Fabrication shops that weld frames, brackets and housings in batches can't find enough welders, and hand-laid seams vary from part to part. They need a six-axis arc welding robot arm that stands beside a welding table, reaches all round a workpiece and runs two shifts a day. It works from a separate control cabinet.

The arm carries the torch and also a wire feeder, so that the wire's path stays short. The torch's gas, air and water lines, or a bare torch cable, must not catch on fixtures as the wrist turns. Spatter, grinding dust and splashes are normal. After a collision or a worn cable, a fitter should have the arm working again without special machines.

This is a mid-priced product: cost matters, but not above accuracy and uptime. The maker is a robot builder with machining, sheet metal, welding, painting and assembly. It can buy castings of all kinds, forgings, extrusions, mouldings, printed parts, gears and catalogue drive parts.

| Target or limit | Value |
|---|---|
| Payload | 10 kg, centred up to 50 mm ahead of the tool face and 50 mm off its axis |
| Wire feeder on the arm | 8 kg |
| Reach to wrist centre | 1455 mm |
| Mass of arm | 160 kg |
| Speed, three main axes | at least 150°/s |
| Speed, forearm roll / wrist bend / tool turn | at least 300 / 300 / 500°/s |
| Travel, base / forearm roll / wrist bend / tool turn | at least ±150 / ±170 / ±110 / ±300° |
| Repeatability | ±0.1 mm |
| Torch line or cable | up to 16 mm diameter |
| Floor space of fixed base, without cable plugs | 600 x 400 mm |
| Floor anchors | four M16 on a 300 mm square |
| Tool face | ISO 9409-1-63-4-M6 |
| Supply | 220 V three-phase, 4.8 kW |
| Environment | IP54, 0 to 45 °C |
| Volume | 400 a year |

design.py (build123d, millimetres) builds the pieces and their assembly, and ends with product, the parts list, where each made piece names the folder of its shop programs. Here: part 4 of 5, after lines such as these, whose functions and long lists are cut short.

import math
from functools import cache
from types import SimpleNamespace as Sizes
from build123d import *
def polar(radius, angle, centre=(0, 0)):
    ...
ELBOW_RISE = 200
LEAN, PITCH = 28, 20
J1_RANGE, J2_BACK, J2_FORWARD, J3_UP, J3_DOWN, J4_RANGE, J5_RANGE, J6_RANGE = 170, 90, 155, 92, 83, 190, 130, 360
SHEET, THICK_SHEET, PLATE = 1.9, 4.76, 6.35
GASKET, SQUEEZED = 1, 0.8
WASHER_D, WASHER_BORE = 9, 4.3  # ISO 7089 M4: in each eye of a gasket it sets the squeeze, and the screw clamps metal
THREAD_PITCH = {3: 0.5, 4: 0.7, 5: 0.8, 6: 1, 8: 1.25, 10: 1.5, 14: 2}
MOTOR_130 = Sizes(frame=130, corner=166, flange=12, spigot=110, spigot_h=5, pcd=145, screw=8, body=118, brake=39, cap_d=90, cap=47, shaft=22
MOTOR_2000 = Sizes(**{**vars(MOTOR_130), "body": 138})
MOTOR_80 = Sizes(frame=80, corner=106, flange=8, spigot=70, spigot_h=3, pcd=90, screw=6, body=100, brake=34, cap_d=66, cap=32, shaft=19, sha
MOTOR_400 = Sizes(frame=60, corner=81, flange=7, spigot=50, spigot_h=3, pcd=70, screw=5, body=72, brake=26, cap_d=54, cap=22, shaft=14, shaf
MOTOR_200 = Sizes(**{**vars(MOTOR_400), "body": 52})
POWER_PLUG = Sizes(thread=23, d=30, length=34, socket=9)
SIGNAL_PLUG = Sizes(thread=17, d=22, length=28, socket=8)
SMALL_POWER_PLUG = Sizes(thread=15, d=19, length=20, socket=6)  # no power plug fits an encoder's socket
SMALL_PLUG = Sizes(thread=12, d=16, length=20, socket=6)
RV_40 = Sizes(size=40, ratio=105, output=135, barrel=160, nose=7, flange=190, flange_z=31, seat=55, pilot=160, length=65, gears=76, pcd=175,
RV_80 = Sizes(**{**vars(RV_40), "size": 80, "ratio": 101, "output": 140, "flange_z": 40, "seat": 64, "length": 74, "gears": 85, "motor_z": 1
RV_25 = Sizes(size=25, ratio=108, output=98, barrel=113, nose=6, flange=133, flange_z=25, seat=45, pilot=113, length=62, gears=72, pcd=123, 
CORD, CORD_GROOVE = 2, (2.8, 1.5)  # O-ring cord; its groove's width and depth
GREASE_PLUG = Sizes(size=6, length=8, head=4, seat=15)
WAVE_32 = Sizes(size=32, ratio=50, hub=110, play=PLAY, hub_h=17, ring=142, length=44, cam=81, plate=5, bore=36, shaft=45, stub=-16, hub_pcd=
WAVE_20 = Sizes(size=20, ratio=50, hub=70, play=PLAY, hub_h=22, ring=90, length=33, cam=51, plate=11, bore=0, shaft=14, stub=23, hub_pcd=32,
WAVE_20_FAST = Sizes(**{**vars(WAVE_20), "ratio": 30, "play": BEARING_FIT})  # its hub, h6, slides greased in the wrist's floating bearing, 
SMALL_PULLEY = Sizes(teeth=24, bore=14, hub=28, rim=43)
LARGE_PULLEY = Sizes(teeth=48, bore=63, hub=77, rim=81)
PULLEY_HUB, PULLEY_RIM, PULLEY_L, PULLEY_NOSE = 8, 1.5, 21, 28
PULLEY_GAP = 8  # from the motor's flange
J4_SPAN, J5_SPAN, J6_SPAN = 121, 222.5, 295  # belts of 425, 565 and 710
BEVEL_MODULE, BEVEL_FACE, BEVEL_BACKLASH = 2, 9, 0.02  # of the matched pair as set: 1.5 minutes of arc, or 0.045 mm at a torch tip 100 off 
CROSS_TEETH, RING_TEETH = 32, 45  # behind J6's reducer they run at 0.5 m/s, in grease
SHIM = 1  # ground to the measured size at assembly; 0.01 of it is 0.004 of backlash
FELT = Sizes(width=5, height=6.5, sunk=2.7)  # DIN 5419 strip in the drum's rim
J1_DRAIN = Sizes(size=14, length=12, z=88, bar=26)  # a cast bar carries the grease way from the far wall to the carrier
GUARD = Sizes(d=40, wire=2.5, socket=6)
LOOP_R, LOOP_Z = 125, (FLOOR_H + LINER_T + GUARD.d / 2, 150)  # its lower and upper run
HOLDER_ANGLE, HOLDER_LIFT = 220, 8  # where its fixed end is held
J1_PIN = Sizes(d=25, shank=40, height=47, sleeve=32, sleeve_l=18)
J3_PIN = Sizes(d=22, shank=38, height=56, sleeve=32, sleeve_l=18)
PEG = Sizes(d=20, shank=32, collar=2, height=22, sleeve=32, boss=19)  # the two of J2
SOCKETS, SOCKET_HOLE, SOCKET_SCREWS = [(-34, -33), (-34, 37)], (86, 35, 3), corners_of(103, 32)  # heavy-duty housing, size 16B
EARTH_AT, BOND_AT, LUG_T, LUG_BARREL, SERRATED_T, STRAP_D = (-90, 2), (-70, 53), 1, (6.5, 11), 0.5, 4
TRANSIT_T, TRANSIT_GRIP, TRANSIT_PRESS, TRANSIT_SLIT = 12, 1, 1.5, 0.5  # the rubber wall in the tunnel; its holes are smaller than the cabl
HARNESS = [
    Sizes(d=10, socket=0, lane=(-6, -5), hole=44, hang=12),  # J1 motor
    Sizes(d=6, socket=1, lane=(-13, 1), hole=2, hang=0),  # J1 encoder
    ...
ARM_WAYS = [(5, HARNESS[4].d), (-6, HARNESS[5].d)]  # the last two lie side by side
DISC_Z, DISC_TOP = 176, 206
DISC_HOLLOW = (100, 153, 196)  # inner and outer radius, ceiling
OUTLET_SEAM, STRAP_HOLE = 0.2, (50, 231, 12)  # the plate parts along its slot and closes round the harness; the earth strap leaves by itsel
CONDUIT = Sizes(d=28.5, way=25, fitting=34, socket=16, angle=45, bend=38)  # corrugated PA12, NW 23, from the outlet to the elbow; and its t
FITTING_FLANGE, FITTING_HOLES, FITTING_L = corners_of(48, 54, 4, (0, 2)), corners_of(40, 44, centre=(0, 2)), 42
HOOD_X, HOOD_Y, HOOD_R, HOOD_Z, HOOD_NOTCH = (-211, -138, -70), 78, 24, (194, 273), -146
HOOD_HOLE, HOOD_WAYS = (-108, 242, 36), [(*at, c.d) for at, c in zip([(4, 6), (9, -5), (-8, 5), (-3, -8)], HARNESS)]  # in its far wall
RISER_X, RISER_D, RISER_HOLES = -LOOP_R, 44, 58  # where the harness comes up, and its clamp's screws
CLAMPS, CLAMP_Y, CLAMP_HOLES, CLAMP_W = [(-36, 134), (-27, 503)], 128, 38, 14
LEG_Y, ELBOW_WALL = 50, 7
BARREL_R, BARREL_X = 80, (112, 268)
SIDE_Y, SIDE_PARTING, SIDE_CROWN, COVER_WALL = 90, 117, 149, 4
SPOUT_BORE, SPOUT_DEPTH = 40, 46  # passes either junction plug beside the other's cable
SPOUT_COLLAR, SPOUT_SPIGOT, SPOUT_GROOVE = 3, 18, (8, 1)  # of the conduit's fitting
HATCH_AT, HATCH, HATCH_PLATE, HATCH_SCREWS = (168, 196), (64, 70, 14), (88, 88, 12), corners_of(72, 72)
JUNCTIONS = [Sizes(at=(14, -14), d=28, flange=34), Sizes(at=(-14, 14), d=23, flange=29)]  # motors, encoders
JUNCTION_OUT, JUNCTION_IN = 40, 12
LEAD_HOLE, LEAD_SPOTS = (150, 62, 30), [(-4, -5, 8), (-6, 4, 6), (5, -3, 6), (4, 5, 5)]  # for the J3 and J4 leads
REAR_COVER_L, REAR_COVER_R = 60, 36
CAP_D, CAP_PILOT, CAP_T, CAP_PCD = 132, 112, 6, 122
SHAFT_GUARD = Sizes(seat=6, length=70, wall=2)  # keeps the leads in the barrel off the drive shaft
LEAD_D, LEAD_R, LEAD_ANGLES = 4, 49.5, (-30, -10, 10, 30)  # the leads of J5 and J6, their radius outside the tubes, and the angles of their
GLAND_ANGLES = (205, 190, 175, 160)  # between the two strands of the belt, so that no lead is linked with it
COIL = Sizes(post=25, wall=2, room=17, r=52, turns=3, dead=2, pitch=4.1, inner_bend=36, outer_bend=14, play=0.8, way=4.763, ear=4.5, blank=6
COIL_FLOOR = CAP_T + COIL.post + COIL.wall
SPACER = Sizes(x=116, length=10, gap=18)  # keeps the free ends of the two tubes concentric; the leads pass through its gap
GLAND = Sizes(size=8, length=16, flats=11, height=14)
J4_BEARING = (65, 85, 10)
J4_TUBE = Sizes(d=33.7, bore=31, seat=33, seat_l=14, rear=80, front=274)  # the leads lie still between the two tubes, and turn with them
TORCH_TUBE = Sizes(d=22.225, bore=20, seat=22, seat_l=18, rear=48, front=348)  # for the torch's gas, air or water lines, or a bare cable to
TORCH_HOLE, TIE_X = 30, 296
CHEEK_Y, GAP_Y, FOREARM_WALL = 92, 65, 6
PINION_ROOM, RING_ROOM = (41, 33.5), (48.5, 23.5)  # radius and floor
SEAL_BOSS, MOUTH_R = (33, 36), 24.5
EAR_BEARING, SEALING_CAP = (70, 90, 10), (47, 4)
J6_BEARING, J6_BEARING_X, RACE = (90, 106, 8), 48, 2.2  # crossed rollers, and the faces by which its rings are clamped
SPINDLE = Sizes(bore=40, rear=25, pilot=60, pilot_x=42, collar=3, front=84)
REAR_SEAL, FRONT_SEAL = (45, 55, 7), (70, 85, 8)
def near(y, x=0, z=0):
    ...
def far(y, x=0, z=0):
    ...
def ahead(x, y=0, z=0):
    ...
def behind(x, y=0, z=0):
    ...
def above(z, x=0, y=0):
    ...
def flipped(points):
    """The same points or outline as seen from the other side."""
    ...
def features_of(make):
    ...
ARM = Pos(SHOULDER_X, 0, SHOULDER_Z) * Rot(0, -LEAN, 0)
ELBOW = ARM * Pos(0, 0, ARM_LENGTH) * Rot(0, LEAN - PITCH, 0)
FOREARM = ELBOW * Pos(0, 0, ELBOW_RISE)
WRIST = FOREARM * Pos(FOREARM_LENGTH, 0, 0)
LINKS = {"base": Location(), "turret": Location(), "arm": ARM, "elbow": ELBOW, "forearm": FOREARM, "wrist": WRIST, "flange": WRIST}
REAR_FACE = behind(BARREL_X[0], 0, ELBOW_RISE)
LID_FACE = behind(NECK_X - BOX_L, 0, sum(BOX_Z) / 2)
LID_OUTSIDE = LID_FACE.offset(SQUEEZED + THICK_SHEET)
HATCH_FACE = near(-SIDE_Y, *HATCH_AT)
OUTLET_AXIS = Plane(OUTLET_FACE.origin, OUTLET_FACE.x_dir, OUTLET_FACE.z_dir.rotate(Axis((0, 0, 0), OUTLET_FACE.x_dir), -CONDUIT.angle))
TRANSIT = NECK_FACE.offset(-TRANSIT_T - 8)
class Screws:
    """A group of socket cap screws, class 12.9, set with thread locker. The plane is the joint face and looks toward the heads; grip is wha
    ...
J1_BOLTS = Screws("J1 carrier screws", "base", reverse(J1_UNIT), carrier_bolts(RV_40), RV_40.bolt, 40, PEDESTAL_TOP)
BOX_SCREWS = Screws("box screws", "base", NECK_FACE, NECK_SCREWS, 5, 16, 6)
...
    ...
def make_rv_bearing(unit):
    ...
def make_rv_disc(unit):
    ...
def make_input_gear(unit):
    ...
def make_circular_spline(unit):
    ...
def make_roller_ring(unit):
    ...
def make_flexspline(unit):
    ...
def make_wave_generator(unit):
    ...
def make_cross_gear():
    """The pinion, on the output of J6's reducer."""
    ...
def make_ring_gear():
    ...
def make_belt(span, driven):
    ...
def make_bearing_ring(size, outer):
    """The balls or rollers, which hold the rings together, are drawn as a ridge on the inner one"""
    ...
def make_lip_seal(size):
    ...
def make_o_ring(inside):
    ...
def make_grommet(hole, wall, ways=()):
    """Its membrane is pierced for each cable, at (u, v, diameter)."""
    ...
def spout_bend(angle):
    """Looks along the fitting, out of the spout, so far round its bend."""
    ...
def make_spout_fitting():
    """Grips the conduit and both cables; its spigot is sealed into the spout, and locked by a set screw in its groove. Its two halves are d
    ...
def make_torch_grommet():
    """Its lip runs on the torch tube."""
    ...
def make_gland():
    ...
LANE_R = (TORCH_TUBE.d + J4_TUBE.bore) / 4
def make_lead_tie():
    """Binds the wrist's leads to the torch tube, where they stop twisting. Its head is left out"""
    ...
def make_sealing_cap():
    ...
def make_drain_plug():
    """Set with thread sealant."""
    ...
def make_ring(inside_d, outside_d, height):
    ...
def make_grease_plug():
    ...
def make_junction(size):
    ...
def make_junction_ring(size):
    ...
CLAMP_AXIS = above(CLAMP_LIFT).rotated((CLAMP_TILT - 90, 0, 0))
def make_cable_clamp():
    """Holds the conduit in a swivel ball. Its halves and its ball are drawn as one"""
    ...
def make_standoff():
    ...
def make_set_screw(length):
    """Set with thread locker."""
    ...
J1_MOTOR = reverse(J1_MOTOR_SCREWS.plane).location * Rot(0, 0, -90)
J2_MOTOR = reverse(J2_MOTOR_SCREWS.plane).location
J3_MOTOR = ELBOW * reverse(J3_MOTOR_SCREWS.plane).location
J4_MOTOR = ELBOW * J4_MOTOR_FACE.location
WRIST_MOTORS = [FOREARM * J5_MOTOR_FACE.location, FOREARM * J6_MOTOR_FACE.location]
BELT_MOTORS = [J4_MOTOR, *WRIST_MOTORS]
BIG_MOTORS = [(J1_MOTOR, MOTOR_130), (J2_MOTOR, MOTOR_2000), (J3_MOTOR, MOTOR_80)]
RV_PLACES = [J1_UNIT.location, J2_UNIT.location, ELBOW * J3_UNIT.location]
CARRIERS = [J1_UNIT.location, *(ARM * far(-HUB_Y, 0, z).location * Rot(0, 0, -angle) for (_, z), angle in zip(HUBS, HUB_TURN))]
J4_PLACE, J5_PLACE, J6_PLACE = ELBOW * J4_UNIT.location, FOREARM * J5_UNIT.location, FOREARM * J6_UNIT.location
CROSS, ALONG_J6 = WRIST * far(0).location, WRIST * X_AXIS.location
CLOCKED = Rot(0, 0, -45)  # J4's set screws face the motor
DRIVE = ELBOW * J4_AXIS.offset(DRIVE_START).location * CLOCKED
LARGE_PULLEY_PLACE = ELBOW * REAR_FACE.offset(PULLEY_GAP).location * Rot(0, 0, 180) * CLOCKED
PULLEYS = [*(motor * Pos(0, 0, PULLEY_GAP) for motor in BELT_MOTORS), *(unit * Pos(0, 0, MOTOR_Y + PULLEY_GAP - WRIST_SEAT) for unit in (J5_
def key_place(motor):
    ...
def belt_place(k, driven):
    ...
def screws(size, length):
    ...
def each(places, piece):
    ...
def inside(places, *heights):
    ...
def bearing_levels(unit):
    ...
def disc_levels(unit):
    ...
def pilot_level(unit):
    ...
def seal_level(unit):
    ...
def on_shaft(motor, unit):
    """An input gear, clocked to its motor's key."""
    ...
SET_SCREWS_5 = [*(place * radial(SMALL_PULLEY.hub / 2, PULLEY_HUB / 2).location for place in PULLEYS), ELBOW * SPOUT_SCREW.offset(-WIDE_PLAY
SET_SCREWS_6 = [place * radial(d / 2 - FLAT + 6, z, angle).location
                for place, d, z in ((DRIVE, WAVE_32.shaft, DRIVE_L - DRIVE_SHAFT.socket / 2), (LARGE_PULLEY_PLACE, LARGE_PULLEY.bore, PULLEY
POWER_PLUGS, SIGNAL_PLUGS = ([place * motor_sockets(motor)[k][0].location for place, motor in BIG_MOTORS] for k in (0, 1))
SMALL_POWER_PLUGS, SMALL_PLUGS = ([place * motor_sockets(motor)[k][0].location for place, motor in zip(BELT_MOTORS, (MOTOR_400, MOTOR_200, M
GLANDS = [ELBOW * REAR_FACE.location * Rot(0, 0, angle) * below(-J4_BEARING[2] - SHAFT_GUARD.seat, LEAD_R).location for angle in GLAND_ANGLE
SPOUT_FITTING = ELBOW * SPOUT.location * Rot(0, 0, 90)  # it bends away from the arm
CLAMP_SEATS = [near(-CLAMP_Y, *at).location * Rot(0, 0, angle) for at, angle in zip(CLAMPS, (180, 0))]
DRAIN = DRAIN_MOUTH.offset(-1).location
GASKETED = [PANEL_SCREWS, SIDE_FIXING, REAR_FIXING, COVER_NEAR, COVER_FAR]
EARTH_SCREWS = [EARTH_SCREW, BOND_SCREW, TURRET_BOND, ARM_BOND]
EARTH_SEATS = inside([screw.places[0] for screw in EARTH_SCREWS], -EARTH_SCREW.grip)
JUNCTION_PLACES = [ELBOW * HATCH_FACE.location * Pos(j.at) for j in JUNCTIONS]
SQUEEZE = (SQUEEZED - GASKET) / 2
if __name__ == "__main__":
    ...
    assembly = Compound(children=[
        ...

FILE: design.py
        *each(SIGNAL_PLUGS, make_plug(SIGNAL_PLUG)),  # Encoder plug
        ARM * make_lower_arm(),  # Lower arm-1
        *each([ARM * seat for seat in CLAMP_SEATS], make_cable_clamp()),  # Cable clamp
        ELBOW * make_elbow_housing(),  # Elbow housing-1
        RV_PLACES[2] * Pos(0, 0, seal_level(RV_25)) * make_lip_seal(RV_25.seal),  # Lip seal 30-1
        RV_PLACES[2] * Pos(0, 0, pilot_level(RV_25)) * make_o_ring(RV_25.pilot - 3),  # O-ring 110-1
        CARRIERS[2] * Pos(0, 0, CORD_GROOVE[1] / 2) * make_o_ring(RV_25.face_ring),  # O-ring 89-1
        RV_PLACES[2] * make_rv_case(RV_25),  # Reducer 25 case-1
        *each(inside(RV_PLACES[2:], *bearing_levels(RV_25)), make_rv_bearing(RV_25)),  # Reducer 25 main bearing
        CARRIERS[2] * make_rv_carrier(RV_25),  # Reducer 25 carrier-1
        *each(inside(CARRIERS[2:], *disc_levels(RV_25)), make_rv_disc(RV_25)),  # Reducer 25 disc
        on_shaft(J3_MOTOR, RV_25) * make_input_gear(RV_25),  # Reducer 25 input gear-1
        J3_MOTOR * make_stator(MOTOR_80),  # Motor 1000 stator-1
        J3_MOTOR * make_rotor(MOTOR_80),  # Motor 1000 rotor-1
        J3_MOTOR * make_brake(MOTOR_80),  # Motor 1000 brake-1
        J3_MOTOR * make_encoder(MOTOR_80),  # Motor 1000 encoder-1
        ELBOW * HATCH_FACE.location * make_junction_plate(),  # Junction plate-1
        JUNCTION_PLACES[0] * Pos(0, 0, SHEET) * make_junction(JUNCTIONS[0]),  # Junction-1
        JUNCTION_PLACES[0] * make_junction_ring(JUNCTIONS[0]),  # Junction ring-1
        JUNCTION_PLACES[1] * Pos(0, 0, SHEET) * make_junction(JUNCTIONS[1]),  # Encoder junction-1
        JUNCTION_PLACES[1] * make_junction_ring(JUNCTIONS[1]),  # Encoder junction ring-1
        ELBOW * near(-SIDE_Y - SQUEEZE).location * make_side_cover_gasket(),  # Side cover gasket-1
        ELBOW * make_side_cover(),  # Side cover-1
        SPOUT_FITTING * make_spout_fitting(),  # Spout fitting-1
        ELBOW * REAR_FACE.offset(SQUEEZE).location * make_rear_cover_gasket(),  # Rear cover gasket-1
        ELBOW * make_rear_cover(),  # Rear cover-1
        ELBOW * REAR_FACE.offset(REAR_COVER_L).location * make_torch_grommet(),  # Torch grommet-1
        ELBOW * far(LEG_Y, *LEAD_HOLE[:2]).location * make_grommet(LEAD_HOLE[2], ELBOW_WALL, flipped(LEAD_SPOTS)),  # Lead grommet-1
        J4_PLACE * make_circular_spline(WAVE_32),  # J4 circular spline-1
        J4_PLACE * make_roller_ring(WAVE_32),  # J4 roller ring-1
        J4_PLACE * make_flexspline(WAVE_32),  # J4 flexspline-1
        J4_PLACE * CLOCKED * make_wave_generator(WAVE_32),  # J4 wave generator-1
        DRIVE * make_drive_shaft(),  # Drive shaft-1
        ELBOW * REAR_FACE.location * make_bearing_cap(),  # Bearing cap-1
        *each(GLANDS, make_gland()),  # Gland
        ELBOW * J4_AXIS.offset(BARREL_X[0] + J4_BEARING[2]).location * make_shaft_guard(),  # Shaft guard-1
        *each(inside(COIL_SCREWS.places, -COIL_SCREWS.grip), make_ring(WASHER_BORE, 8, COIL.post)),  # Coil post
        ELBOW * REAR_FACE.location * make_coil_case(),  # Coil case-1
        ELBOW * REAR_FACE.offset(COIL_FLOOR + COIL.room).location * make_coil_lid(),  # Coil lid-1
        ELBOW * J4_AXIS.offset(BARREL_X[0]).location * make_bearing_ring(J4_BEARING, False),  # Bearing 6813 inner-1
        ELBOW * J4_AXIS.offset(BARREL_X[0]).location * make_bearing_ring(J4_BEARING, True),  # Bearing 6813 outer-1
        LARGE_PULLEY_PLACE * make_large_pulley(),  # Large pulley-1
        J4_MOTOR * make_stator(MOTOR_400),  # Motor 400 stator-1
        J4_MOTOR * make_rotor(MOTOR_400),  # Motor 400 rotor-1
        J4_MOTOR * make_brake(MOTOR_400),  # Motor 400 brake-1
        J4_MOTOR * make_encoder(MOTOR_400),  # Motor 400 encoder-1
        J4_MOTOR * Pos(0, 0, SQUEEZE - SQUEEZED) * make_window_gasket(),  # Window gasket-1
        J4_MOTOR * make_j4_motor_plate(),  # J4 motor plate-1
        *each(WRIST_MOTORS, make_motor_plate()),  # Motor plate
        *each(PULLEYS, make_small_pulley()),  # Small pulley
        *each(inside(PULLEYS[:3], PULLEY_L), make_pulley_flange()),  # Pulley flange
        *each([place * Pos(0, 0, -PULLEY_GAP) * key_place(MOTOR_200) for place in PULLEYS], make_key(MOTOR_200)),  # Key 5
        *each(SMALL_POWER_PLUGS, make_plug(SMALL_POWER_PLUG)),  # Small power plug
        *each(SMALL_PLUGS, make_plug(SMALL_PLUG)),  # Small plug
        belt_place(0, LARGE_PULLEY_PLACE) * make_belt(J4_SPAN, LARGE_PULLEY),  # J4 belt-1
        belt_place(1, PULLEYS[3]) * make_belt(J5_SPAN, SMALL_PULLEY),  # J5 belt-1
        belt_place(2, PULLEYS[4]) * make_belt(J6_SPAN, SMALL_PULLEY),  # J6 belt-1
        FOREARM * make_forearm(),  # Forearm-1
        FOREARM * ahead(J4_TUBE.rear).location * make_forearm_tube(),  # Forearm tube-1
        FOREARM * ahead(TORCH_TUBE.rear).location * make_torch_tube(),  # Torch tube-1
        FOREARM * behind(SPACER.x + SPACER.length).location * make_tube_spacer(),  # Tube spacer-1
        FOREARM * behind(TIE_X).location * make_lead_tie(),  # Lead tie-1
        *each([FOREARM * near(-CHEEK_Y - SQUEEZE).location, FOREARM * near(CHEEK_Y + SQUEEZE + GASKET).location], make_belt_cover_gasket()),  # Belt cover gasket
        FOREARM * make_right_belt_cover(),  # Right belt cover-1
        FOREARM * make_left_belt_cover(),  # Left belt cover-1
        *each(WRIST_MOTORS, make_stator(MOTOR_200)),  # Motor 200 stator
        *each(WRIST_MOTORS, make_rotor(MOTOR_200)),  # Motor 200 rotor
        *each(WRIST_MOTORS, make_brake(MOTOR_200)),  # Motor 200 brake
        *each(WRIST_MOTORS, make_encoder(MOTOR_200)),  # Motor 200 encoder
        J5_PLACE * make_circular_spline(WAVE_20),  # J5 circular spline-1
        J5_PLACE * make_roller_ring(WAVE_20),  # J5 roller ring-1
        J5_PLACE * make_flexspline(WAVE_20),  # J5 flexspline-1
        J5_PLACE * make_wave_generator(WAVE_20),  # J5 wave generator-1
        J6_PLACE * make_circular_spline(WAVE_20_FAST),  # J6 circular spline-1
        J6_PLACE * make_roller_ring(WAVE_20_FAST),  # J6 roller ring-1
        J6_PLACE * make_flexspline(WAVE_20_FAST),  # J6 flexspline-1
        J6_PLACE * make_wave_generator(WAVE_20_FAST),  # J6 wave generator-1
        J6_PLACE * Pos(0, 0, -SHIM) * make_gear_shim(),  # Gear shim-1
        CROSS * make_cross_gear(),  # Cross gear-1
        WRIST * make_wrist_body(),  # Wrist body-1
        J6_PLACE * make_bearing_ring(EAR_BEARING, False),  # Bearing 6814 inner-1
        J6_PLACE * make_bearing_ring(EAR_BEARING, True),  # Bearing 6814 outer-1
        CROSS * Pos(0, 0, PINION_ROOM[1] - SEALING_CAP[1]) * make_sealing_cap(),  # Sealing cap-1
        WRIST * behind(SEAL_BOSS[1]).location * make_lip_seal(REAR_SEAL),  # Lip seal 45-1
        ALONG_J6 * make_ring_gear(),  # Ring gear-1
        ALONG_J6 * Pos(0, 0, J6_BEARING_X) * make_bearing_ring(J6_BEARING, False),  # J6 bearing inner-1
        ALONG_J6 * Pos(0, 0, J6_BEARING_X) * make_bearing_ring(J6_BEARING, True),  # J6 bearing outer-1
        ALONG_J6 * make_spindle(),  # Spindle-1
        ALONG_J6 * Pos(0, 0, FRONT_SEAL_X) * make_lip_seal(FRONT_SEAL),  # Lip seal 70-1
        ALONG_J6 * make_wrist_cap(),  # Wrist cap-1
        ALONG_J6 * make_tool_flange(),  # Tool flange-1
        *each([place for group in Screws.groups if group.piece == "Grease plug" for place in group.places], make_grease_plug()),  # Grease plug
        *each([place for group in GASKETED for place in inside(group.places, -group.grip)], make_ring(WASHER_BORE, WASHER_D, SQUEEZED)),  # Washer M4
        *each(SET_SCREWS_5, make_set_screw(5)),  # Set screw M4x5
        *each(SET_SCREWS_6, make_set_screw(6)),  # Set screw M4x6
        *screws(3, 6),  # Screw M3x6
        *screws(3, 10),  # Screw M3x10
        *screws(4, 6),  # Screw M4x6
        *screws(4, 8),  # Screw M4x8
        *screws(4, 12),  # Screw M4x12
        *screws(4, 14),  # Screw M4x14
        *screws(4, 16),  # Screw M4x16
        *screws(4, 20),  # Screw M4x20
        *screws(4, 35),  # Screw M4x35

        *screws(4, 45),  # Screw M4x45
        *screws(5, 8),  # Screw M5x8
        *screws(5, 10),  # Screw M5x10
        *screws(5, 12),  # Screw M5x12
        *screws(5, 14),  # Screw M5x14
        *screws(5, 16),  # Screw M5x16
        *screws(5, 20),  # Screw M5x20
        *screws(5, 30),  # Screw M5x30
        *screws(5, 35),  # Screw M5x35
        *screws(6, 20),  # Screw M6x20
        *screws(6, 30),  # Screw M6x30
        *screws(8, 25),  # Screw M8x25
        *screws(8, 60),  # Screw M8x60
        *screws(10, 45),  # Screw M10x45
        *screws(14, 40),  # Screw M14x40
        *screws(14, 45),  # Screw M14x45
    ])


# ---- The product

YELLOW, BLACK, STEEL = "#f2ee14 paint", "#232326 paint", "steel"


def copies(piece, *numbers):
    return [f"{piece}-{n}" for n in numbers or (1,)]


def one(*pieces):
    return [f"{piece}-1" for piece in pieces]


def point(place, *at):
    return [round(v, 4) for v in (place * Pos(*at or (0, 0, 0))).position]


def way(place, *direction):
    return [round(v, 7) for v in (place * Pos(*direction or (0, 0, 1))).position - place.position]


def threads(make):
    """The threads of a bought piece, from its features."""
    found = []
    for f in features_of(make)[1]:
        if f.kind == "thread":
            found.append({"male": f.male, "d": f.d, "pitch": f.pitch, "from": list(f.start), "to": list(f.end)})
        elif f.kind == "holes" and f.thread:
            found += [{"male": False, "d": f.thread, "pitch": THREAD_PITCH[f.thread], "from": point(f.plane.location, *at, 0), "to": point(f.plane.location, *at, -f.thread_depth)} for at in f.points]
    return {"threads": found} if found else {}


def made(material, finish, *names):
    return {name: {"folder": name.lower().replace(" ", "_"), "material": material, "finish": finish} for name in names}


def bought(name, finish, grams, make=None, material="steel"):
    return {"bought": name, "finish": finish, "material": material, "grams": grams, **(threads(make) if make else {})}


def servo(watts, torque, top_speed, motor, grams):
    name = f"AC servo motor {watts} W 220 V, {torque} N m, {top_speed} rpm at most, {motor.frame} mm frame, with 24 V brake and 17-bit absolute encoder"
    parts = (("stator", make_stator, 0.56), ("rotor", make_rotor, 0.22), ("brake", make_brake, 0.17), ("encoder", make_encoder, 0.05))
    return {f"Motor {watts} {part}": bought(name, STEEL if part == "rotor" else BLACK, round(grams * share), lambda: make(motor)) for part, make, share in parts}


def cycloidal(series, unit, grams):
    name = f"cycloidal reducer RV-{unit.size}{series}-{unit.ratio} with input gear"
    parts = (("case", 0.34, YELLOW), ("carrier", 0.36, STEEL), ("main bearing", 0.035, STEEL), ("disc", 0.1, STEEL), ("input gear", 0.03, STEEL))
    return {f"Reducer {unit.size} {part}": bought(name, finish, round(grams * share), (lambda: make_rv_carrier(unit)) if part == "carrier" else None) for part, share, finish in parts}


def strain_wave(joint, unit, grams):
    name = f"sealed strain wave reducer size {unit.size}, ratio {unit.ratio}, with crossed roller bearing" + f" and hollow shaft {unit.shaft} x {unit.bore}" * bool(unit.bore)
    parts = (("circular spline", 0.36), ("roller ring", 0.43), ("flexspline", 0.02), ("wave generator", 0.19))
    return {f"{joint} {part}": bought(name, STEEL, round(grams * share), (lambda: make_circular_spline(unit)) if part == "circular spline" else None) for part, share in parts}


def piece_list():
    return {
        **made("ductile iron", YELLOW, "Base", "Turret", "Lower arm"),
        **made("aluminium A356", YELLOW, "Connector box", "Motor adapter", "Elbow housing", "Side cover", "Rear cover", "Forearm", "Right belt cover", "Left belt cover", "Wrist body"),
        **made("steel DC01", YELLOW, "Hood wall", "Hood top", "Hood strap", "Duct wall", "Duct top", "Outlet plate", "Outlet top plate"),
        **made("steel DC01", "zinc steel", "Junction plate"),
        **made("mild steel S235", YELLOW, "Connector panel"),
        **made("mild steel S235", "zinc steel", "Motor plate", "J4 motor plate"),
        **made("steel DC01", STEEL, "Gear shim"),
        **made("rubber NBR", "black rubber", "Panel gasket", "Side cover gasket", "Rear cover gasket", "Belt cover gasket", "Window gasket", "Transit"),
        **made("PET", "white plastic", "Loop liner"),
        **made("aluminium 6061-T6", "aluminium", "Small pulley", "Large pulley", "Pulley flange", "Bearing cap", "Tube spacer", "Shaft guard"),
        **made("aluminium 6061-T6", "black anodised aluminium", "Wrist cap"),
        **made("steel C45", "blackened steel", "Tool flange", "Drive shaft", "Spindle"),
        **made("alloy steel 42CrMo4", "blackened steel", "Stop peg"),
        **made("structural steel S355", "blackened steel", "J1 stop pin", "J3 stop pin"),
        **made("acetal (POM)", "white plastic", "Coil case", "Coil lid"),
        **made("stainless steel 304", "stainless steel", "Forearm tube", "Torch tube"),
        **made("FR4", "green", "Battery board"),
        **servo(1500, 7.2, 3500, MOTOR_130, 8000), **servo(2000, 9.55, 3500, MOTOR_2000, 9300), **servo(1000, 3.2, 5000, MOTOR_80, 3600),
        **servo(400, 1.27, 6000, MOTOR_400, 1700), **servo(200, 0.64, 6000, MOTOR_200, 1300),
        **cycloidal("E", RV_40, 9300), **cycloidal("N", RV_80, 9300), **cycloidal("N", RV_25, 3800),
        **strain_wave("J4", WAVE_32, 3500), **strain_wave("J5", WAVE_20, 1000), **strain_wave("J6", WAVE_20_FAST, 1000),
        "Cross gear": bought(f"hardened and ground bevel pinion, module {BEVEL_MODULE}, {CROSS_TEETH} teeth, flanged, quality 4, lapped with its ring gear", STEEL, 230),
        "Ring gear": bought(f"hardened and ground bevel ring gear, module {BEVEL_MODULE}, {RING_TEETH} teeth, bore {SPINDLE.pilot}, quality 4, lapped with its pinion", STEEL, 470, make_ring_gear),
        **{f"{joint} belt": bought(f"toothed belt HTD {length}-5M-9", "black rubber", length // 30, material="rubber") for joint, length in (("J4", 425), ("J5", 565), ("J6", 710))},
        **{f"Bearing {n} {ring}": bought(f"ball bearing {n}-2RS", STEEL, grams) for n, grams in ((6813, 63), (6814, 67)) for ring in ("inner", "outer")},
        **{f"J6 bearing {ring}": bought("crossed roller bearing {} x {} x {}".format(*J6_BEARING), STEEL, 60) for ring in ("inner", "outer")},
        **{f"Lip seal {size[0]}": bought("shaft seal {} x {} x {} NBR".format(*size), "black rubber", size[1] // 4, material="rubber NBR") for size in (RV_40.seal, RV_25.seal, REAR_SEAL, FRONT_SEAL)},
        "Sealing cap": bought("sealing end cap {} x {} NBR".format(*SEALING_CAP), "black rubber", 12, material="rubber NBR"),
        **{f"O-ring {d}": {"bought": f"ORING {d}x{CORD}", "material": "rubber NBR"} for unit in (RV_40, RV_25) for d in (unit.pilot - 3, unit.face_ring)},
        **{f"Key {m.key}": bought(f"parallel key DIN 6885 A {m.key}x{m.key}x{m.key_l}", STEEL, m.key**2 * m.key_l // 130) for m in (MOTOR_130, MOTOR_200)},
        "Power plug": bought("M23 angle plug, 6 poles, 630 V 20 A", "nickel", 90, lambda: make_plug(POWER_PLUG), "zinc"),
        "Encoder plug": bought("M17 angle plug, 9 poles", "nickel", 45, lambda: make_plug(SIGNAL_PLUG), "zinc"),
        "Small power plug": bought("M15 angle plug, 6 poles, 630 V 14 A", "orange plastic", 25, lambda: make_plug(SMALL_POWER_PLUG), "PA6"),
        "Small plug": bought("M12 angle plug, A-coded, 8 poles, for encoders", "black plastic", 15, lambda: make_plug(SMALL_PLUG), "PA6"),
        "Socket": bought("heavy-duty connector 16B, bulkhead housing with coded insert, 32 poles and earth, 500 V 16 A", YELLOW, 260, material="aluminium"),
        "Junction": bought("M28 bulkhead connector with angle plug, 26 poles, 400 V 10 A", "nickel", 110, lambda: make_junction(JUNCTIONS[0]), "zinc"),
        "Junction ring": bought("knurled lock ring M28x1", "nickel", 9, lambda: make_junction_ring(JUNCTIONS[0]), "brass"),
        "Encoder junction": bought("M23 bulkhead signal connector with angle plug, 17 poles", "nickel", 85, lambda: make_junction(JUNCTIONS[1]), "zinc"),
        "Encoder junction ring": bought("knurled lock ring M23x1", "nickel", 8, lambda: make_junction_ring(JUNCTIONS[1]), "brass"),
        "Stop sleeve": bought(f"polyurethane bush {PEG.d} x {PEG.sleeve} x {PEG.height - PEG.collar}, 90 Shore A", "black rubber", 12, material="TPU"),
        **{f"{joint} stop sleeve": bought(f"polyurethane bush {pin.d} x {pin.sleeve} x {pin.sleeve_l}, 90 Shore A", "black rubber", 8, material="TPU") for joint, pin in (("J1", J1_PIN), ("J3", J3_PIN))},
        "Felt seal": bought(f"oiled felt strip DIN 5419, {FELT.height} x {FELT.width}", "grey felt", 12, material="felt"),
        "Grease plug": bought(f"screw plug M{GREASE_PLUG.size} with sealing ring", "blackened steel", 4, make_grease_plug),
        "Drain plug": bought(f"headless screw plug M{J1_DRAIN.size}", "blackened steel", 12, make_drain_plug),
        "Washer M4": {"bought": "ISO7089 M4"},
        "Serrated washer": bought("serrated lock washer DIN 6798 A 4.3", "zinc steel", 0.2),
        "Cable clamp": bought("split clamp with swivel ball for corrugated conduit NW 23", "black plastic", 16, material="PA6"),
        "Harness clamp": bought(f"split cable entry with strain relief clamp and elastomer liner, for a {RISER_D} mm hole", "black plastic", 20, material="PA6"),
        "Gland": bought(f"cable gland M{GLAND.size} with long thread and strain relief, for 3 to 5 mm", "black plastic", 2, make_gland, "PA6"),
        "Lead tie": bought("cable tie 4.8 x 200", "black plastic", 1, material="PA6"),
        "Coil post": bought(f"spacer sleeve 8 x {WASHER_BORE} x {COIL.post}", "aluminium", 2.5, material="aluminium"),
        "Standoff": bought("hexagon standoff M3x8, male and female", "brass", 2, make_standoff, "brass"),
        "Earth lug": bought("angled ring terminal M4, 2.5 mm2", "tin", 2, material="copper"),
        **{name: bought(f"split membrane grommet for a {d} mm hole", "black rubber", 5, material="rubber NBR") for name, d in (("Hood grommet", HOOD_HOLE[2]), ("Lead grommet", LEAD_HOLE[2]), ("Outlet grommet", STRAP_HOLE[2]))},
        "Torch grommet": bought(f"open grommet for a {TORCH_HOLE} mm hole", "black rubber", 4, material="rubber NBR"),
        "Spout fitting": bought(f"split {CONDUIT.angle} degree fitting for corrugated conduit NW 23, with strain relief and sealed {SPOUT_BORE} mm spigot, IP66", "black plastic", 45, material="PA6"),
        "Outlet fitting": bought(f"split {CONDUIT.angle} degree flange fitting for corrugated conduit NW 23, with strain relief and gasket, IP66", "black plastic", 35, material="PA6"),
        "Guard holder": bought(f"snap holder for a {GUARD.d} mm hose or spring guard", "black plastic", 12, material="PA6"),
        **{f"Set screw M4x{length}": {"bought": f"ISO4026 M4x{length}"} for length in (5, 6)},
        **{group.piece: {"bought": f"ISO4762 M{group.size}x{group.length}", "finish": "blackened steel"} for group in Screws.groups if group.piece != "Grease plug"},
    }


def motor_parts(watts, n=1, parts=("stator", "brake", "encoder")):
    return [f"Motor {watts} {part}-{n}" for part in parts]


def case_parts(size):
    return [f"Reducer {size} case-1", *copies(f"Reducer {size} main bearing", 1, 2)]


def carrier_parts(size):
    return [f"Reducer {size} carrier-1", *copies(f"Reducer {size} disc", 1, 2)]


def pulley_parts(n):
    """Only a motor's pulley has an outer flange: the belt is hooked over that one, and slides onto the other."""
    return [f"{piece}-{n}" for piece in ("Key 5", "Small pulley", "Set screw M4x5", "Pulley flange")[:4 if n <= len(BELT_MOTORS) else 3]]


def earth_parts(n):
    return [f"Serrated washer-{n}", f"Earth lug-{n}"]


def screws_on(link):
    return [copy for group in Screws.groups if group.link == link and group not in (J1_END, J2_END, J3_END, CROSS_SCREWS) for copy in group.copies]


def washers(*groups):
    first = lambda group: sum(len(other.points) for other in GASKETED[:GASKETED.index(group)]) + 1
    return [f"Washer M4-{first(group) + k}" for group in groups for k in range(len(group.points))]


BODIES = {
    "base": ["Base-1"],
    "turret": [*one("Turret", "Harness clamp", "Hood wall", "Hood top", "Hood grommet", "Duct wall", "Duct top", "Outlet plate", "Outlet top plate", "Outlet fitting", "Outlet grommet"), *case_parts(40), *case_parts(80), *motor_parts(1500), *motor_parts(2000),
               *(copy for piece in ("Hood strap", "Motor adapter", "Lip seal 40", "O-ring 157", "Power plug", "Encoder plug") for copy in copies(piece, 1, 2)), *earth_parts(3), *screws_on("turret")],
    "arm": ["Lower arm-1", *carrier_parts(80), *carrier_parts(25), "O-ring 121-2", "O-ring 89-1", *copies("Stop peg", 1, 2), *copies("Stop sleeve", 1, 2), *one("J3 stop pin", "J3 stop sleeve"), *copies("Cable clamp", 1, 2), *earth_parts(4), *screws_on("arm")],
    "elbow": [*one("Elbow housing", "Lip seal 30", "O-ring 110", "Junction plate", "Junction", "Junction ring", "Encoder junction", "Encoder junction ring", "Side cover gasket", "Side cover", "Spout fitting", "Rear cover gasket", "Rear cover",
                   "Torch grommet", "Lead grommet", "J4 circular spline", "Bearing cap", "Shaft guard", "Coil case", "Coil lid", "Bearing 6813 outer", "Window gasket", "J4 motor plate", "J4 belt", "Small power plug", "Small plug"),
              *case_parts(25), *motor_parts(1000), *motor_parts(400), "Power plug-3", "Encoder plug-3", "Set screw M4x5-6", *copies("Gland", 1, 2, 3, 4), *copies("Coil post", 1, 2), *screws_on("elbow"), *washers(SIDE_FIXING, REAR_FIXING)],
    "forearm": [*one("Forearm", "Forearm tube", "Torch tube", "Tube spacer", "Lead tie", "Right belt cover", "Left belt cover", "J5 belt", "J6 belt"), *(f"J{n} {part}-1" for n in (4, 5, 6) for part in ("roller ring", "flexspline")),
                *motor_parts(200, 1), *motor_parts(200, 2), *copies("Belt cover gasket", 1, 2), *copies("Motor plate", 1, 2), *copies("Small power plug", 2, 3), *copies("Small plug", 2, 3), *screws_on("forearm"), *washers(COVER_NEAR, COVER_FAR)],
    "wrist": [*one("Wrist body", "J5 circular spline", "Bearing 6814 outer", "Sealing cap", "Lip seal 45", "J6 bearing outer", "Wrist cap", "Lip seal 70"), *screws_on("wrist")],
    "flange": [*one("Tool flange", "Spindle", "J6 bearing inner", "Ring gear"), *screws_on("flange")],
    "J1 rotor": ["Motor 1500 rotor-1", "Key 6-1", "Reducer 40 input gear-1", *J1_END.copies],
    "J2 rotor": ["Motor 2000 rotor-1", "Key 6-2", "Reducer 80 input gear-1", *J2_END.copies],
    "J3 rotor": ["Motor 1000 rotor-1", "Key 6-3", "Reducer 25 input gear-1", *J3_END.copies],
    "J4 input": [*one("J4 wave generator", "Drive shaft", "Bearing 6813 inner", "Large pulley"), *copies("Set screw M4x6", 1, 2, 3, 4)],
    "J4 rotor": ["Motor 400 rotor-1", *pulley_parts(1)],
    "J5 input": ["J5 wave generator-1", *pulley_parts(4)],
    "J5 rotor": ["Motor 200 rotor-1", *pulley_parts(2)],
    "J6 pinion": [*one("J6 circular spline", "Bearing 6814 inner", "Gear shim", "Cross gear"), *CROSS_SCREWS.copies],
    "J6 input": ["J6 wave generator-1", *pulley_parts(5)],
    "J6 rotor": ["Motor 200 rotor-2", *pulley_parts(3)],
}


def hinge(name, on, moves, place, axis=(0, 0, 1), **more):
    return {"name": name, "type": "hinge", "on": on, "moves": moves, "at": point(place), "axis": way(place, *axis), **more}


J3_POSE = LEAN - PITCH  # below the calibration pose
JOINTS = [
    hinge("J1", "base", "turret", RV_PLACES[0], range=[-J1_RANGE, J1_RANGE]),
    hinge("J2", "turret", "arm", RV_PLACES[1], range=[LEAN - J2_BACK, LEAN + J2_FORWARD]),
    hinge("J3", "arm", "elbow", RV_PLACES[2], range=[-J3_UP - J3_POSE, J3_DOWN - J3_POSE]),
    hinge("J4", "elbow", "forearm", J4_PLACE, range=[-J4_RANGE, J4_RANGE]),
    hinge("J5", "forearm", "wrist", CROSS, range=[-J5_RANGE, J5_RANGE]),
    hinge("J6", "wrist", "flange", ALONG_J6 * Pos(0, 0, J6_BEARING_X), range=[-J6_RANGE, J6_RANGE]),
    hinge("J1 motor", "turret", "J1 rotor", J1_MOTOR, (0, 0, -1)),
    hinge("J2 motor", "turret", "J2 rotor", J2_MOTOR, (0, 0, -1)),
    hinge("J3 motor", "elbow", "J3 rotor", J3_MOTOR, (0, 0, -1)),
    hinge("J4 input", "elbow", "J4 input", J4_PLACE),
    hinge("J4 motor", "elbow", "J4 rotor", J4_MOTOR, (0, 0, -1)),
    hinge("J5 input", "forearm", "J5 input", J5_PLACE, (0, 0, -1)),
    hinge("J5 motor", "forearm", "J5 rotor", WRIST_MOTORS[0], (0, 0, -1)),
    hinge("J6 pinion", "wrist", "J6 pinion", J6_PLACE),
    hinge("J6 input", "forearm", "J6 input", J6_PLACE),
    hinge("J6 motor", "forearm", "J6 rotor", WRIST_MOTORS[1]),
]

COUPLES = [
    {"follows": "J1 motor", "drive": "J1", "ratio": -RV_40.ratio, "between": one("Reducer 40 input gear", "Reducer 40 carrier"), "unit": True},
    {"follows": "J2 motor", "drive": "J2", "ratio": RV_80.ratio, "between": one("Reducer 80 input gear", "Reducer 80 carrier"), "unit": True},
    {"follows": "J3 motor", "drive": "J3", "ratio": -RV_25.ratio, "between": one("Reducer 25 input gear", "Reducer 25 carrier"), "unit": True},
    {"follows": "J4 input", "drive": "J4", "ratio": -WAVE_32.ratio, "between": one("J4 wave generator", "J4 flexspline"), "unit": True},
    {"follows": "J4 motor", "drive": "J4 input", "between": one("Small pulley", "Large pulley"), "belt": "J4 belt-1"},
    {"follows": "J5 input", "drive": "J5", "ratio": WAVE_20.ratio + 1, "between": one("J5 wave generator", "J5 circular spline"), "unit": True},
    {"follows": "J5 motor", "drive": "J5 input", "between": copies("Small pulley", 2, 4), "belt": "J5 belt-1"},
    {"follows": "J6 pinion", "drive": "J6", "ratio": -RING_TEETH / CROSS_TEETH, "between": one("Cross gear", "Ring gear")},
    # The pinion must also turn with J5, one turn for one; the controller adds that to the motor's travel
    {"follows": "J6 input", "drive": "J6 pinion", "ratio": WAVE_20_FAST.ratio + 1, "between": one("J6 wave generator", "J6 circular spline"), "unit": True},
    {"follows": "J6 motor", "drive": "J6 input", "between": copies("Small pulley", 3, 5), "belt": "J6 belt-1"},
]

PRESSED = [
    ("Lip seal 40-1", "Motor adapter-1"), ("Lip seal 40-2", "Motor adapter-2"), ("Lip seal 30-1", "Elbow housing-1"), ("Lip seal 45-1", "Wrist body-1"), ("Lip seal 70-1", "Wrist cap-1"),
    ("Sealing cap-1", "Wrist body-1"), ("Transit-1", "Base-1"), *((f"Stop sleeve-{n}", f"Stop peg-{n}") for n in (1, 2)), *(one(f"J{n} stop sleeve", f"J{n} stop pin") for n in (1, 3)),
    ("Coil lid-1", "Coil case-1"), ("Bearing 6813 inner-1", "Drive shaft-1"), *((f"Pulley flange-{n}", f"Small pulley-{n}") for n in (1, 2, 3)),
]
GLUED = [  # metal with retaining compound; felt and plastic with elastic sealant; gaskets by their adhesive backs
    ("Forearm tube-1", "Forearm-1"), ("Torch tube-1", "Forearm-1"), ("Bearing 6813 outer-1", "Bearing cap-1"), ("Bearing 6814 outer-1", "Wrist body-1"),
    ("J1 stop pin-1", "Base-1"), *((pin, "Lower arm-1") for pin in ("Stop peg-1", "Stop peg-2", "J3 stop pin-1")), ("Felt seal-1", "Base-1"), ("Loop liner-1", "Base-1"),
    ("Shaft guard-1", "Bearing cap-1"), ("Tube spacer-1", "Torch tube-1"), ("Belt cover gasket-1", "Right belt cover-1"), ("Belt cover gasket-2", "Left belt cover-1"),
]
# Each way leads through its gears: in at the first plug, out at the second.
GREASE_WAYS = [
    (DRAIN * Pos(0, 0, GREASE_PLUG.length - J1_DRAIN.length), ADAPTER_PLUGS[0].places[0]), (J2_PORT.places[0], ADAPTER_PLUGS[1].places[0]),
    (J3_PORT.places[0], J3_VENT.places[0]), (WRIST_INLET.places[0], WRIST_OUTLET.places[0]),
]


def put(names, place, *direction, travel=150):
    """One step: these copies come in along a direction given in that place's own axes."""
    return {"put": [names] if isinstance(names, str) else names, "from": way(place, *direction), "travel": travel}


def screw_in(group):
    return put(group.copies, group.places[0], travel=group.length + 120)


def built_aside(name, steps, place, *direction, travel=150):
    return [{"group": name, "steps": steps}, put("@" + name, place, *direction, travel=travel)]


def fit_gasket(gasket, screws, place, *direction):
    return built_aside(f"{gasket} with washers", [{"put": [gasket]}, put(washers(screws), place, *direction, travel=10)], place, *direction)


def fit_stops(pins, sleeves, *direction):
    return [put(names, Location(), *direction) for names in (pins, sleeves)]


def fit_earth(n):
    screw = EARTH_SCREWS[n - 1]
    return [*(put(copy, screw.places[0]) for copy in earth_parts(n)), screw_in(screw)]


def whole_motor(watts, n=1):
    return {"put": motor_parts(watts, n, ("stator", "rotor", "brake", "encoder"))}


def fit_pulley(n):
    """A flange is pressed onto its pulley on the bench, so that no press force passes through the motor's bearings and encoder."""
    (key, wheel, set_screw, *flange), place = pulley_parts(n), PULLEYS[n - 1]
    slide_on = built_aside(f"J{n + 3} motor pulley", [{"put": [wheel]}, put(flange, place)], place) if flange else [put(wheel, place)]
    return [put(key, place, 1, 0, 0, travel=10), *slide_on, put(set_screw, SET_SCREWS_5[n - 1], travel=20)]


def fit_big_motor(k, watts, size, end, fixing):
    place = BIG_MOTORS[k][0]
    steps = [whole_motor(watts), put(f"Key 6-{k + 1}", place, 1, 0, 0), put(f"Reducer {size} input gear-1", place), screw_in(end)]
    return [*built_aside(f"J{k + 1} motor", steps, place, 0, 0, -1, travel=350), screw_in(fixing), put(f"Power plug-{k + 1}", POWER_PLUGS[k], travel=40), put(f"Encoder plug-{k + 1}", SIGNAL_PLUGS[k], travel=40)]


def fit_belt_motor(k, watts, n, sheet, flange_screws, plate_screws):
    place = BELT_MOTORS[k]
    steps = [whole_motor(watts, n), put(sheet, place), screw_in(flange_screws), *fit_pulley(k + 1), put([f"Small power plug-{k + 1}", f"Small plug-{k + 1}"], place, 0, 0, -1)]
    # With the motor slid in, the belt is hooked over its pulley and pushed onto the other; the plate is then drawn back by a spring gauge and clamped
    return [*built_aside(f"J{k + 4} motor", steps, place, travel=220), screw_in(plate_screws), {"put": [f"J{k + 4} belt-1"], "in_place": "wound"}]


def fit_reducer(k, size, pilot_ring, face_ring, case_screws):
    # The pilot's O-ring is stretched over the case and drops into its groove
    steps = [{"put": [*case_parts(size), *carrier_parts(size)]}, {"put": [pilot_ring], "in_place": "opened"}, put(face_ring, RV_PLACES[k], 0, 0, -1)]
    return [*built_aside(f"J{k + 1} reducer", steps, RV_PLACES[k], 0, 0, -1), screw_in(case_screws)]


def fit_adapter(k):
    return built_aside(f"J{k + 1} adapter", [{"put": [f"Motor adapter-{k + 1}"]}, put(f"Lip seal 40-{k + 1}", RV_PLACES[k]), screw_in(ADAPTER_PLUGS[k])], RV_PLACES[k], 0, 0, -1)


def wave_parts(joint):
    return one(*(f"{joint} {part}" for part in ("circular spline", "roller ring", "flexspline", "wave generator")))


def bearing(name):
    return one(f"{name} inner", f"{name} outer")


HERE, PANEL, REAR = Location(), LID_FACE.location, ELBOW * REAR_FACE.location
# Reducer, motor, cap, box and outlet faces get flange sealant. The main harness comes ready-made, in its guard and conduit, and goes in from the box with the turret in place.
# Its plugs, 30 across at most, pass one by one through the riser's hole (44), the lower arm and the spout (40); everywhere else it is laid in from the side,
# and outlet plates, fittings, clamps, grommets and transit close round it. The elbow's own leads are threaded before their plugs go on
ORDER = [
    {"put": ["Base-1"]},
    *fit_stops(one("J1 stop pin"), one("J1 stop sleeve")), put("Loop liner-1", HERE, travel=200), put("Guard holder-1", HERE, travel=200), screw_in(HOLDER_SCREW),
    put("Felt seal-1", HERE), put("Drain plug-1", DRAIN), put("Transit-1", PANEL),
    *built_aside("turret", [
        {"put": ["Turret-1"]}, put("Harness clamp-1", HERE), screw_in(RISER_SCREWS), *fit_earth(3),
        *fit_adapter(0), *fit_reducer(0, 40, "O-ring 157-1", "O-ring 121-1", J1_CASE), *fit_big_motor(0, 1500, 40, J1_END, J1_MOTOR_SCREWS),
        *fit_adapter(1), *fit_reducer(1, 80, "O-ring 157-2", "O-ring 121-2", J2_CASE), *fit_big_motor(1, 2000, 80, J2_END, J2_MOTOR_SCREWS),
    ], HERE),
    screw_in(J1_BOLTS),
    put("Connector box-1", PANEL), screw_in(BOX_SCREWS), *fit_earth(2), *fit_gasket("Panel gasket-1", PANEL_SCREWS, PANEL),
    *built_aside("panel", [
        {"put": ["Connector panel-1"]}, put(copies("Socket", 1, 2), PANEL), screw_in(SOCKET_FIXING), put(copies("Standoff", 1, 2, 3, 4), PANEL, 0, 0, -1),
        put("Battery board-1", PANEL, 0, 0, -1), screw_in(BOARD_SCREWS), *fit_earth(1),
    ], PANEL),
    screw_in(PANEL_SCREWS),
    put("Outlet plate-1", HERE, 0, -1, 0), put("Outlet top plate-1", HERE, 0, -1, 0), screw_in(OUTLET_FIXING), put("Outlet grommet-1", HERE, 0, -1, 0),
    put("Outlet fitting-1", HERE, 0, -1, 0), screw_in(FITTING_SCREWS), screw_in(CLIP_PLUGS),
    *built_aside("duct", [{"put": ["Duct wall-1"]}, put("Duct top-1", HERE)], HERE, 0, -1, 0), screw_in(DUCT_FIXING),

    *built_aside("hood", [{"put": ["Hood wall-1"]}, put("Hood top-1", HERE)], HERE, travel=300),
    put("Hood strap-1", HERE, 0, -1, 0), screw_in(HOOD_NEAR), put("Hood strap-2", HERE, 0, 1, 0), screw_in(HOOD_FAR), put("Hood grommet-1", HERE, 0, 1, 0),
    *built_aside("lower arm", [
        {"put": ["Lower arm-1"]}, *fit_stops(copies("Stop peg", 1, 2), copies("Stop sleeve", 1, 2), 0, 1, 0), *fit_stops(one("J3 stop pin"), one("J3 stop sleeve"), 0, 1, 0),
        put(copies("Cable clamp", 1, 2), HERE, 0, -1, 0), screw_in(CLAMP_SCREWS), *fit_earth(4),
    ], HERE, 0, -1, 0),
    screw_in(J2_BOLTS), screw_in(J2_PORT),
    *built_aside("elbow", [
        {"put": ["Elbow housing-1"]}, put("Lip seal 30-1", RV_PLACES[2]), put("Lead grommet-1", HERE, 0, 1, 0), screw_in(FOOT_PLUGS), screw_in(J3_VENT),
        *fit_reducer(2, 25, "O-ring 110-1", "O-ring 89-1", J3_CASE), *fit_big_motor(2, 1000, 25, J3_END, J3_MOTOR_SCREWS),
    ], HERE, 0, 1, 0, travel=200),
    screw_in(J3_BOLTS), screw_in(J3_PORT),
    *built_aside("forearm", [
        {"put": ["Forearm-1"]}, put("Torch tube-1", REAR), {"put": ["Lead tie-1"], "in_place": "tied"}, put("Forearm tube-1", REAR, travel=240), put("Tube spacer-1", REAR),
        put(wave_parts("J4"), REAR, travel=240), screw_in(J4_RING),
        put("Drive shaft-1", REAR, travel=180), *(put(f"Set screw M4x6-{n + 1}", SET_SCREWS_6[n], travel=30) for n in (0, 1)),
    ], J4_PLACE, travel=240),
    screw_in(J4_HUB),
    *built_aside("bearing cap", [{"put": ["Bearing cap-1"]}, put(bearing("Bearing 6813"), J4_PLACE), put(copies("Gland", 1, 2, 3, 4), J4_PLACE), put("Shaft guard-1", J4_PLACE)], REAR, travel=180), screw_in(CAP_SCREWS),
    put("Large pulley-1", REAR), *(put(f"Set screw M4x6-{n + 1}", SET_SCREWS_6[n], travel=20) for n in (2, 3)),
    put(copies("Coil post", 1, 2), REAR), put("Coil case-1", REAR), screw_in(COIL_SCREWS), put("Coil lid-1", REAR),
    # J4's belt goes on and off over the coil case, 360 round, with no lead undone; the motor's pulley is drawn off with it.
    put("Window gasket-1", REAR), *fit_belt_motor(0, 400, 1, "J4 motor plate-1", J4_MOTOR_SCREWS, J4_PLATE),
    *built_aside("wrist", [
        {"put": ["Wrist body-1"]}, put("Lip seal 45-1", ALONG_J6), put(bearing("Bearing 6814"), CROSS), screw_in(WRIST_INLET), screw_in(WRIST_OUTLET),
        *built_aside("spindle", [{"put": ["Spindle-1"]}, put(bearing("J6 bearing"), ALONG_J6, 0, 0, -1), put("Ring gear-1", ALONG_J6, 0, 0, -1), screw_in(RING_SCREWS)], ALONG_J6),
        *built_aside("wrist cap", [{"put": ["Wrist cap-1"]}, put("Lip seal 70-1", ALONG_J6, 0, 0, -1)], ALONG_J6), screw_in(WRIST_CAP_SCREWS),
        put("Tool flange-1", ALONG_J6), screw_in(J6_HUB),
    ], ALONG_J6, travel=200),
    put(wave_parts("J5"), J5_PLACE), screw_in(J5_RING), screw_in(J5_HUB), put("Sealing cap-1", CROSS), *fit_pulley(4),
    *built_aside("J6 reducer", [{"put": wave_parts("J6")}, put("Gear shim-1", CROSS, 0, 0, -1), put("Cross gear-1", CROSS, 0, 0, -1), screw_in(CROSS_SCREWS)], CROSS),
    screw_in(J6_RING), *fit_pulley(5),
    *fit_belt_motor(1, 200, 1, "Motor plate-1", J5_MOTOR_SCREWS, J5_PLATE), *fit_belt_motor(2, 200, 2, "Motor plate-2", J6_MOTOR_SCREWS, J6_PLATE),
    *fit_gasket("Belt cover gasket-1", COVER_NEAR, J5_PLACE), put("Right belt cover-1", J5_PLACE), screw_in(COVER_NEAR),
    *fit_gasket("Belt cover gasket-2", COVER_FAR, CROSS), put("Left belt cover-1", CROSS), screw_in(COVER_FAR),
    *built_aside("junctions", [{"put": ["Junction plate-1"]}, put(one("Junction", "Encoder junction"), HERE, 0, -1, 0), put(one("Junction ring", "Encoder junction ring"), HERE, 0, 1, 0)], HERE, 0, -1, 0),
    screw_in(HATCH_FIXING),
    *fit_gasket("Side cover gasket-1", SIDE_FIXING, HERE, 0, -1, 0),
    *built_aside("side cover", [{"put": ["Side cover-1"]}, put("Spout fitting-1", SPOUT_FITTING, 0, 0, -1), put("Set screw M4x5-6", SET_SCREWS_5[-1], travel=20)], HERE, 0, -1, 0), screw_in(SIDE_FIXING),
    *fit_gasket("Rear cover gasket-1", REAR_FIXING, REAR), put("Rear cover-1", REAR), screw_in(REAR_FIXING), put("Torch grommet-1", REAR),
]


def cable(d, *legs, finish="black rubber"):
    """Each leg is a link and the points on it, in that link's own axes."""
    bodies = [body for body, points in legs for _ in points]
    spots = [(LINKS[body] * Pos(at)).position for body, points in legs for at in points]
    steps = [b - a for a, b in zip(spots, spots[1:])]
    ways = [steps[0], *(a.normalized() * b.length + b.normalized() * a.length for a, b in zip(steps, steps[1:])), steps[-1]]
    return {"d": d, "finish": finish, "through": [[body, [round(v, 2) for v in at], [round(v, 4) for v in along.normalized()]] for body, at, along in zip(bodies, spots, ways)]}


LOOP_END, LOOP_BEND = 312, 46  # the angle at which the rolling loop turns back, and its radius into the riser
SOCKET_X = LID_OUTSIDE.origin.X + 20
SERVICE_LOOP = (100, 70)  # from each socket across to the rubber wall: with this slack the panel comes 65 mm off, and swings open


def rolling_loop(out, up):
    """From the holder along the drum's floor, back under the turret, over the shelf and up to the riser."""
    low, high = LOOP_Z
    on_arc = lambda angle, along, height: (*polar(LOOP_R + out, angle + math.degrees(along / LOOP_R)), height)
    floor = [on_arc(angle, 0, low - up + lift) for angle, lift in ((HOLDER_ANGLE - 4, HOLDER_LIFT), (HOLDER_ANGLE + 4, HOLDER_LIFT), (252, 3), (282, 0), (LOOP_END - 6, 0))]
    turn = [on_arc(LOOP_END, *polar((high - low) / 2 + up, angle, (0, (low + high) / 2))) for angle in (-90, -45, 0, 45, 90)]
    top = [on_arc(angle, 0, high + up) for angle in (276, 240, 206)]
    rise = [on_arc(180, *polar(LOOP_BEND - up, angle, (LOOP_BEND, high + LOOP_BEND))) for angle in (270, 243, 216, 190)]
    return ("base", [*floor, *turn[:2]]), ("turret", [*turn[3:], *top, *rise, *((RISER_X - out, -up, DISC_HOLLOW[2] + z) for z in (0, GUARD.socket))])


def round_j1(wire):
    """From its socket across the box, through the rubber wall and the spring guard, and up through the clamp."""
    out, up = wire.lane
    wall = [TRANSIT.from_local_coords((wire.hole, 0, depth)) for depth in (TRANSIT_T, 0)]
    pins = Vector(SOCKET_X, wall[0].Y + SERVICE_LOOP[wire.socket], LID_FACE.origin.Z + SOCKETS[wire.socket][1])
    bend, across = (wall[0].X - pins.X) / 2, Vector(0, wall[0].Y - pins.Y, wall[0].Z - pins.Z).normalized()
    quarter = [(Vector(bend * math.sin(a), 0, 0) + across * bend * (1 - math.cos(a)), Vector(0, 0, wire.hang * math.sin(a) ** 2)) for a in map(math.radians, (0, 8, 45, 82))]
    start = [*(pins + step + lift for step, lift in quarter), *(wall[0] - step + lift for step, lift in quarter[::-1]), wall[1], (-138, 0.62 * wall[1].Y - 14, 62 - 1.3 * up)]
    return ("base", start), *rolling_loop(out, up), ("turret", [(RISER_X - out, -up, DISC_TOP + 2)])


def to_motor(n, *points):
    """Out through the hood's far wall."""
    (u, v, d), (out, up) = HOOD_WAYS[n], HARNESS[n].lane
    x, z = HOOD_HOLE[0] + u, HOOD_HOLE[1] + v
    bend = [(RISER_X - out + drift, *polar(z - DISC_TOP - 2, angle, (z - DISC_TOP - 2 - up, DISC_TOP + 2))) for drift, angle in ((0, 170), (1, 135), (5, 100))]
    return cable(d, *round_j1(HARNESS[n]), ("turret", [*bend, (x, HOOD_Y - 12, z), (x, HOOD_Y + 4, z), *points]))


SPOUT_WAY = [tuple((ELBOW.inverse() * SPOUT_FITTING * plane.location).position) for plane in (*(spout_bend(CONDUIT.angle).offset(z) for z in (CONDUIT.socket, 0)), spout_bend(CONDUIT.angle / 2), spout_bend(0), above(SPOUT_SPIGOT))]
IN_CLAMPS = [[tuple((seat * CLAMP_AXIS.offset(way * step * CLAMP_W / 2).location).position) for step in (-1, 1)] for seat, way in zip(CLAMP_SEATS, (-1, 1))]
# Its bights over J2 and J3, 320 and 250 long, pass across the hubs; over the whole of both ranges they bend no tighter than R 54.
CONDUIT_WAY = [
    ("turret", [*(tuple(OUTLET_AXIS.offset(z).origin) for z in (FITTING_L - CONDUIT.socket, FITTING_L)), (96, -192, 317.5), (115, -214, 345), (129.5, -225, 380.5), (134, -222, 420)]),
    ("arm", [(-23, -207, 25), (-24, -186, 58.5), (-31, -164, 91), *IN_CLAMPS[0], (-40, -137, 200), (-44, -141, 315), (-31, -135, 440), *IN_CLAMPS[1], (-26, -161, 550), (-17, -177, 598)]),
    ("elbow", [(2, -182, 20), (29, -169, 62), *SPOUT_WAY[:2]]),
]


def alongside(legs, side):
    """The same way, so far to one side of it in the plane of the arm."""
    spots = [(LINKS[link] * Pos(at)).position for link, points in legs for at in points]
    shifted = iter(at + Vector(0, 1, 0).cross(after - before).normalized() * side for before, at, after in zip([spots[0], *spots], spots, [*spots[1:], spots[-1]]))
    return [(link, [tuple((LINKS[link].inverse() * Pos(next(shifted))).position) for _ in points]) for link, points in legs]


def to_elbow(n, *points):
    """Through the duct, and in the conduit to the elbow; both fittings grip it."""
    side, d = ARM_WAYS[n]
    duct = [(-124 - side, -17, 232), (-114 - side, -46, 247), (-100 - side, -75 - side / 2, 245), (-74 - side / 2, -100 - side, 237), (-32, -109 - side, 229), (8, -106 - side / 2, 229 - side), (44 + side, -112, 250 - side)]
    way = [("turret", [tuple(OUTLET_AXIS.origin)]), *CONDUIT_WAY, ("elbow", SPOUT_WAY[2:])]
    return cable(d, *round_j1(HARNESS[4 + n]), ("turret", duct), *alongside(way, side), ("elbow", points))


def from_junction(k, spot):
    (u, v), (x, z) = JUNCTIONS[k].at, HATCH_AT
    return [(x + u + spot[0], JUNCTION_IN - SIDE_Y - SHEET + step, z + v + spot[1]) for step in (0, 6)]


def to_elbow_motor(n, *points):
    """Down the elbow's leg and out through its grommet."""
    (x, z, _), (u, v, d), k = LEAD_HOLE, LEAD_SPOTS[n], n % 2
    dive = [(183 + u, -48, 166 + v), (166 + u, -28, 124 + v)] if k == 0 else [(152 + u, -52, 186 + v), (157 + u, -24, 135 + v)]
    return cable(d, ("elbow", [*from_junction(k, (u, -abs(v))), *dive, (x + 4 + u, 0, z + 14 + v), (x + u, LEG_Y - ELBOW_WALL - 2, z + v), (x + u, LEG_Y + 6, z + v), *points]))


def to_wrist_motor(k, n, spot, level, *points):
    """Over the shaft guard at that level along J4, back through its gland, inward through the coil and its dead turns, and forward between the two tubes."""
    lane, gland, face = LEAD_ANGLES[n], GLAND_ANGLES[n], BARREL_X[0]
    at = lambda x, r, angle, z=ELBOW_RISE: (x, -polar(r, angle)[0], z + polar(r, angle)[1])
    band, nut = face - COIL_FLOOR - COIL.room / 2 + (n - 1.5) * COIL.pitch, face + J4_BEARING[2] + SHAFT_GUARD.seat + GLAND.height

    def quarter(r, angle, radius, way, step):
        """On a cylinder: from along J4, at that angle, round into the band's plane."""
        return [(band + radius * (1 - math.sin(t)), r, angle + way * math.degrees(radius * (1 - math.cos(t)) / r)) for t in map(math.radians, range(0, 91, step))]

    outer, inner = quarter(LEAD_R, gland, COIL.outer_bend, -1, 30), quarter(LANE_R, lane, COIL.inner_bend, 1, 10)
    first, last = min(GLAND_ANGLES) - gland + outer[-1][2] + 360 * COIL.turns, max(LEAD_ANGLES) - lane + inner[-1][2]
    wound = lambda angle: LANE_R + LEAD_D * (angle + min(angle, 180)) / 360  # the first half turn climbs over the leads that leave the band
    run_in = [(band, LEAD_R, angle) for angle in range(round(outer[-1][2]) - 15, round(first) % 360 + 5, -15)]
    spiral = [(band, LEAD_R + (wound(360 * COIL.dead) - LEAD_R) * step / 32, first + (last - first) * step / 32) for step in range(n == 3, 32)]
    dead = [(band, wound(angle), last + angle) for angle in range(360 * COIL.dead, 0, -30)]
    run_out = [(band, LANE_R, last - max(LEAD_ANGLES) + angle) for angle in LEAD_ANGLES[:n:-1]]
    over = [*((level, 64 - 5 * n, angle) for angle in range(45, gland - 35, 30)), ((level + nut) / 2 + 6, 56 - 2 * n, gland - 7), (nut + 1, LEAD_R, gland), (nut - 4, LEAD_R, gland), (face - CAP_T, LEAD_R, gland)]
    elbow = [*from_junction(k, spot), *(at(*p) for p in (*over, *outer, *run_in, *spiral[:16]))]
    forearm = [at(*p, 0) for p in (*spiral[16:], *dead, *run_out, *inner[::-1], *((x, LANE_R, lane) for x in (SPACER.x + SPACER.length + 5, TIE_X - 3, TIE_X + 3)))]
    return cable(LEAD_D, ("elbow", elbow), ("forearm", [*forearm, *points]))


def lug(n, link="base"):
    return point(LINKS[link].inverse() * EARTH_SEATS[n - 1], LUG_BARREL[0], 0, LUG_BARREL[1])
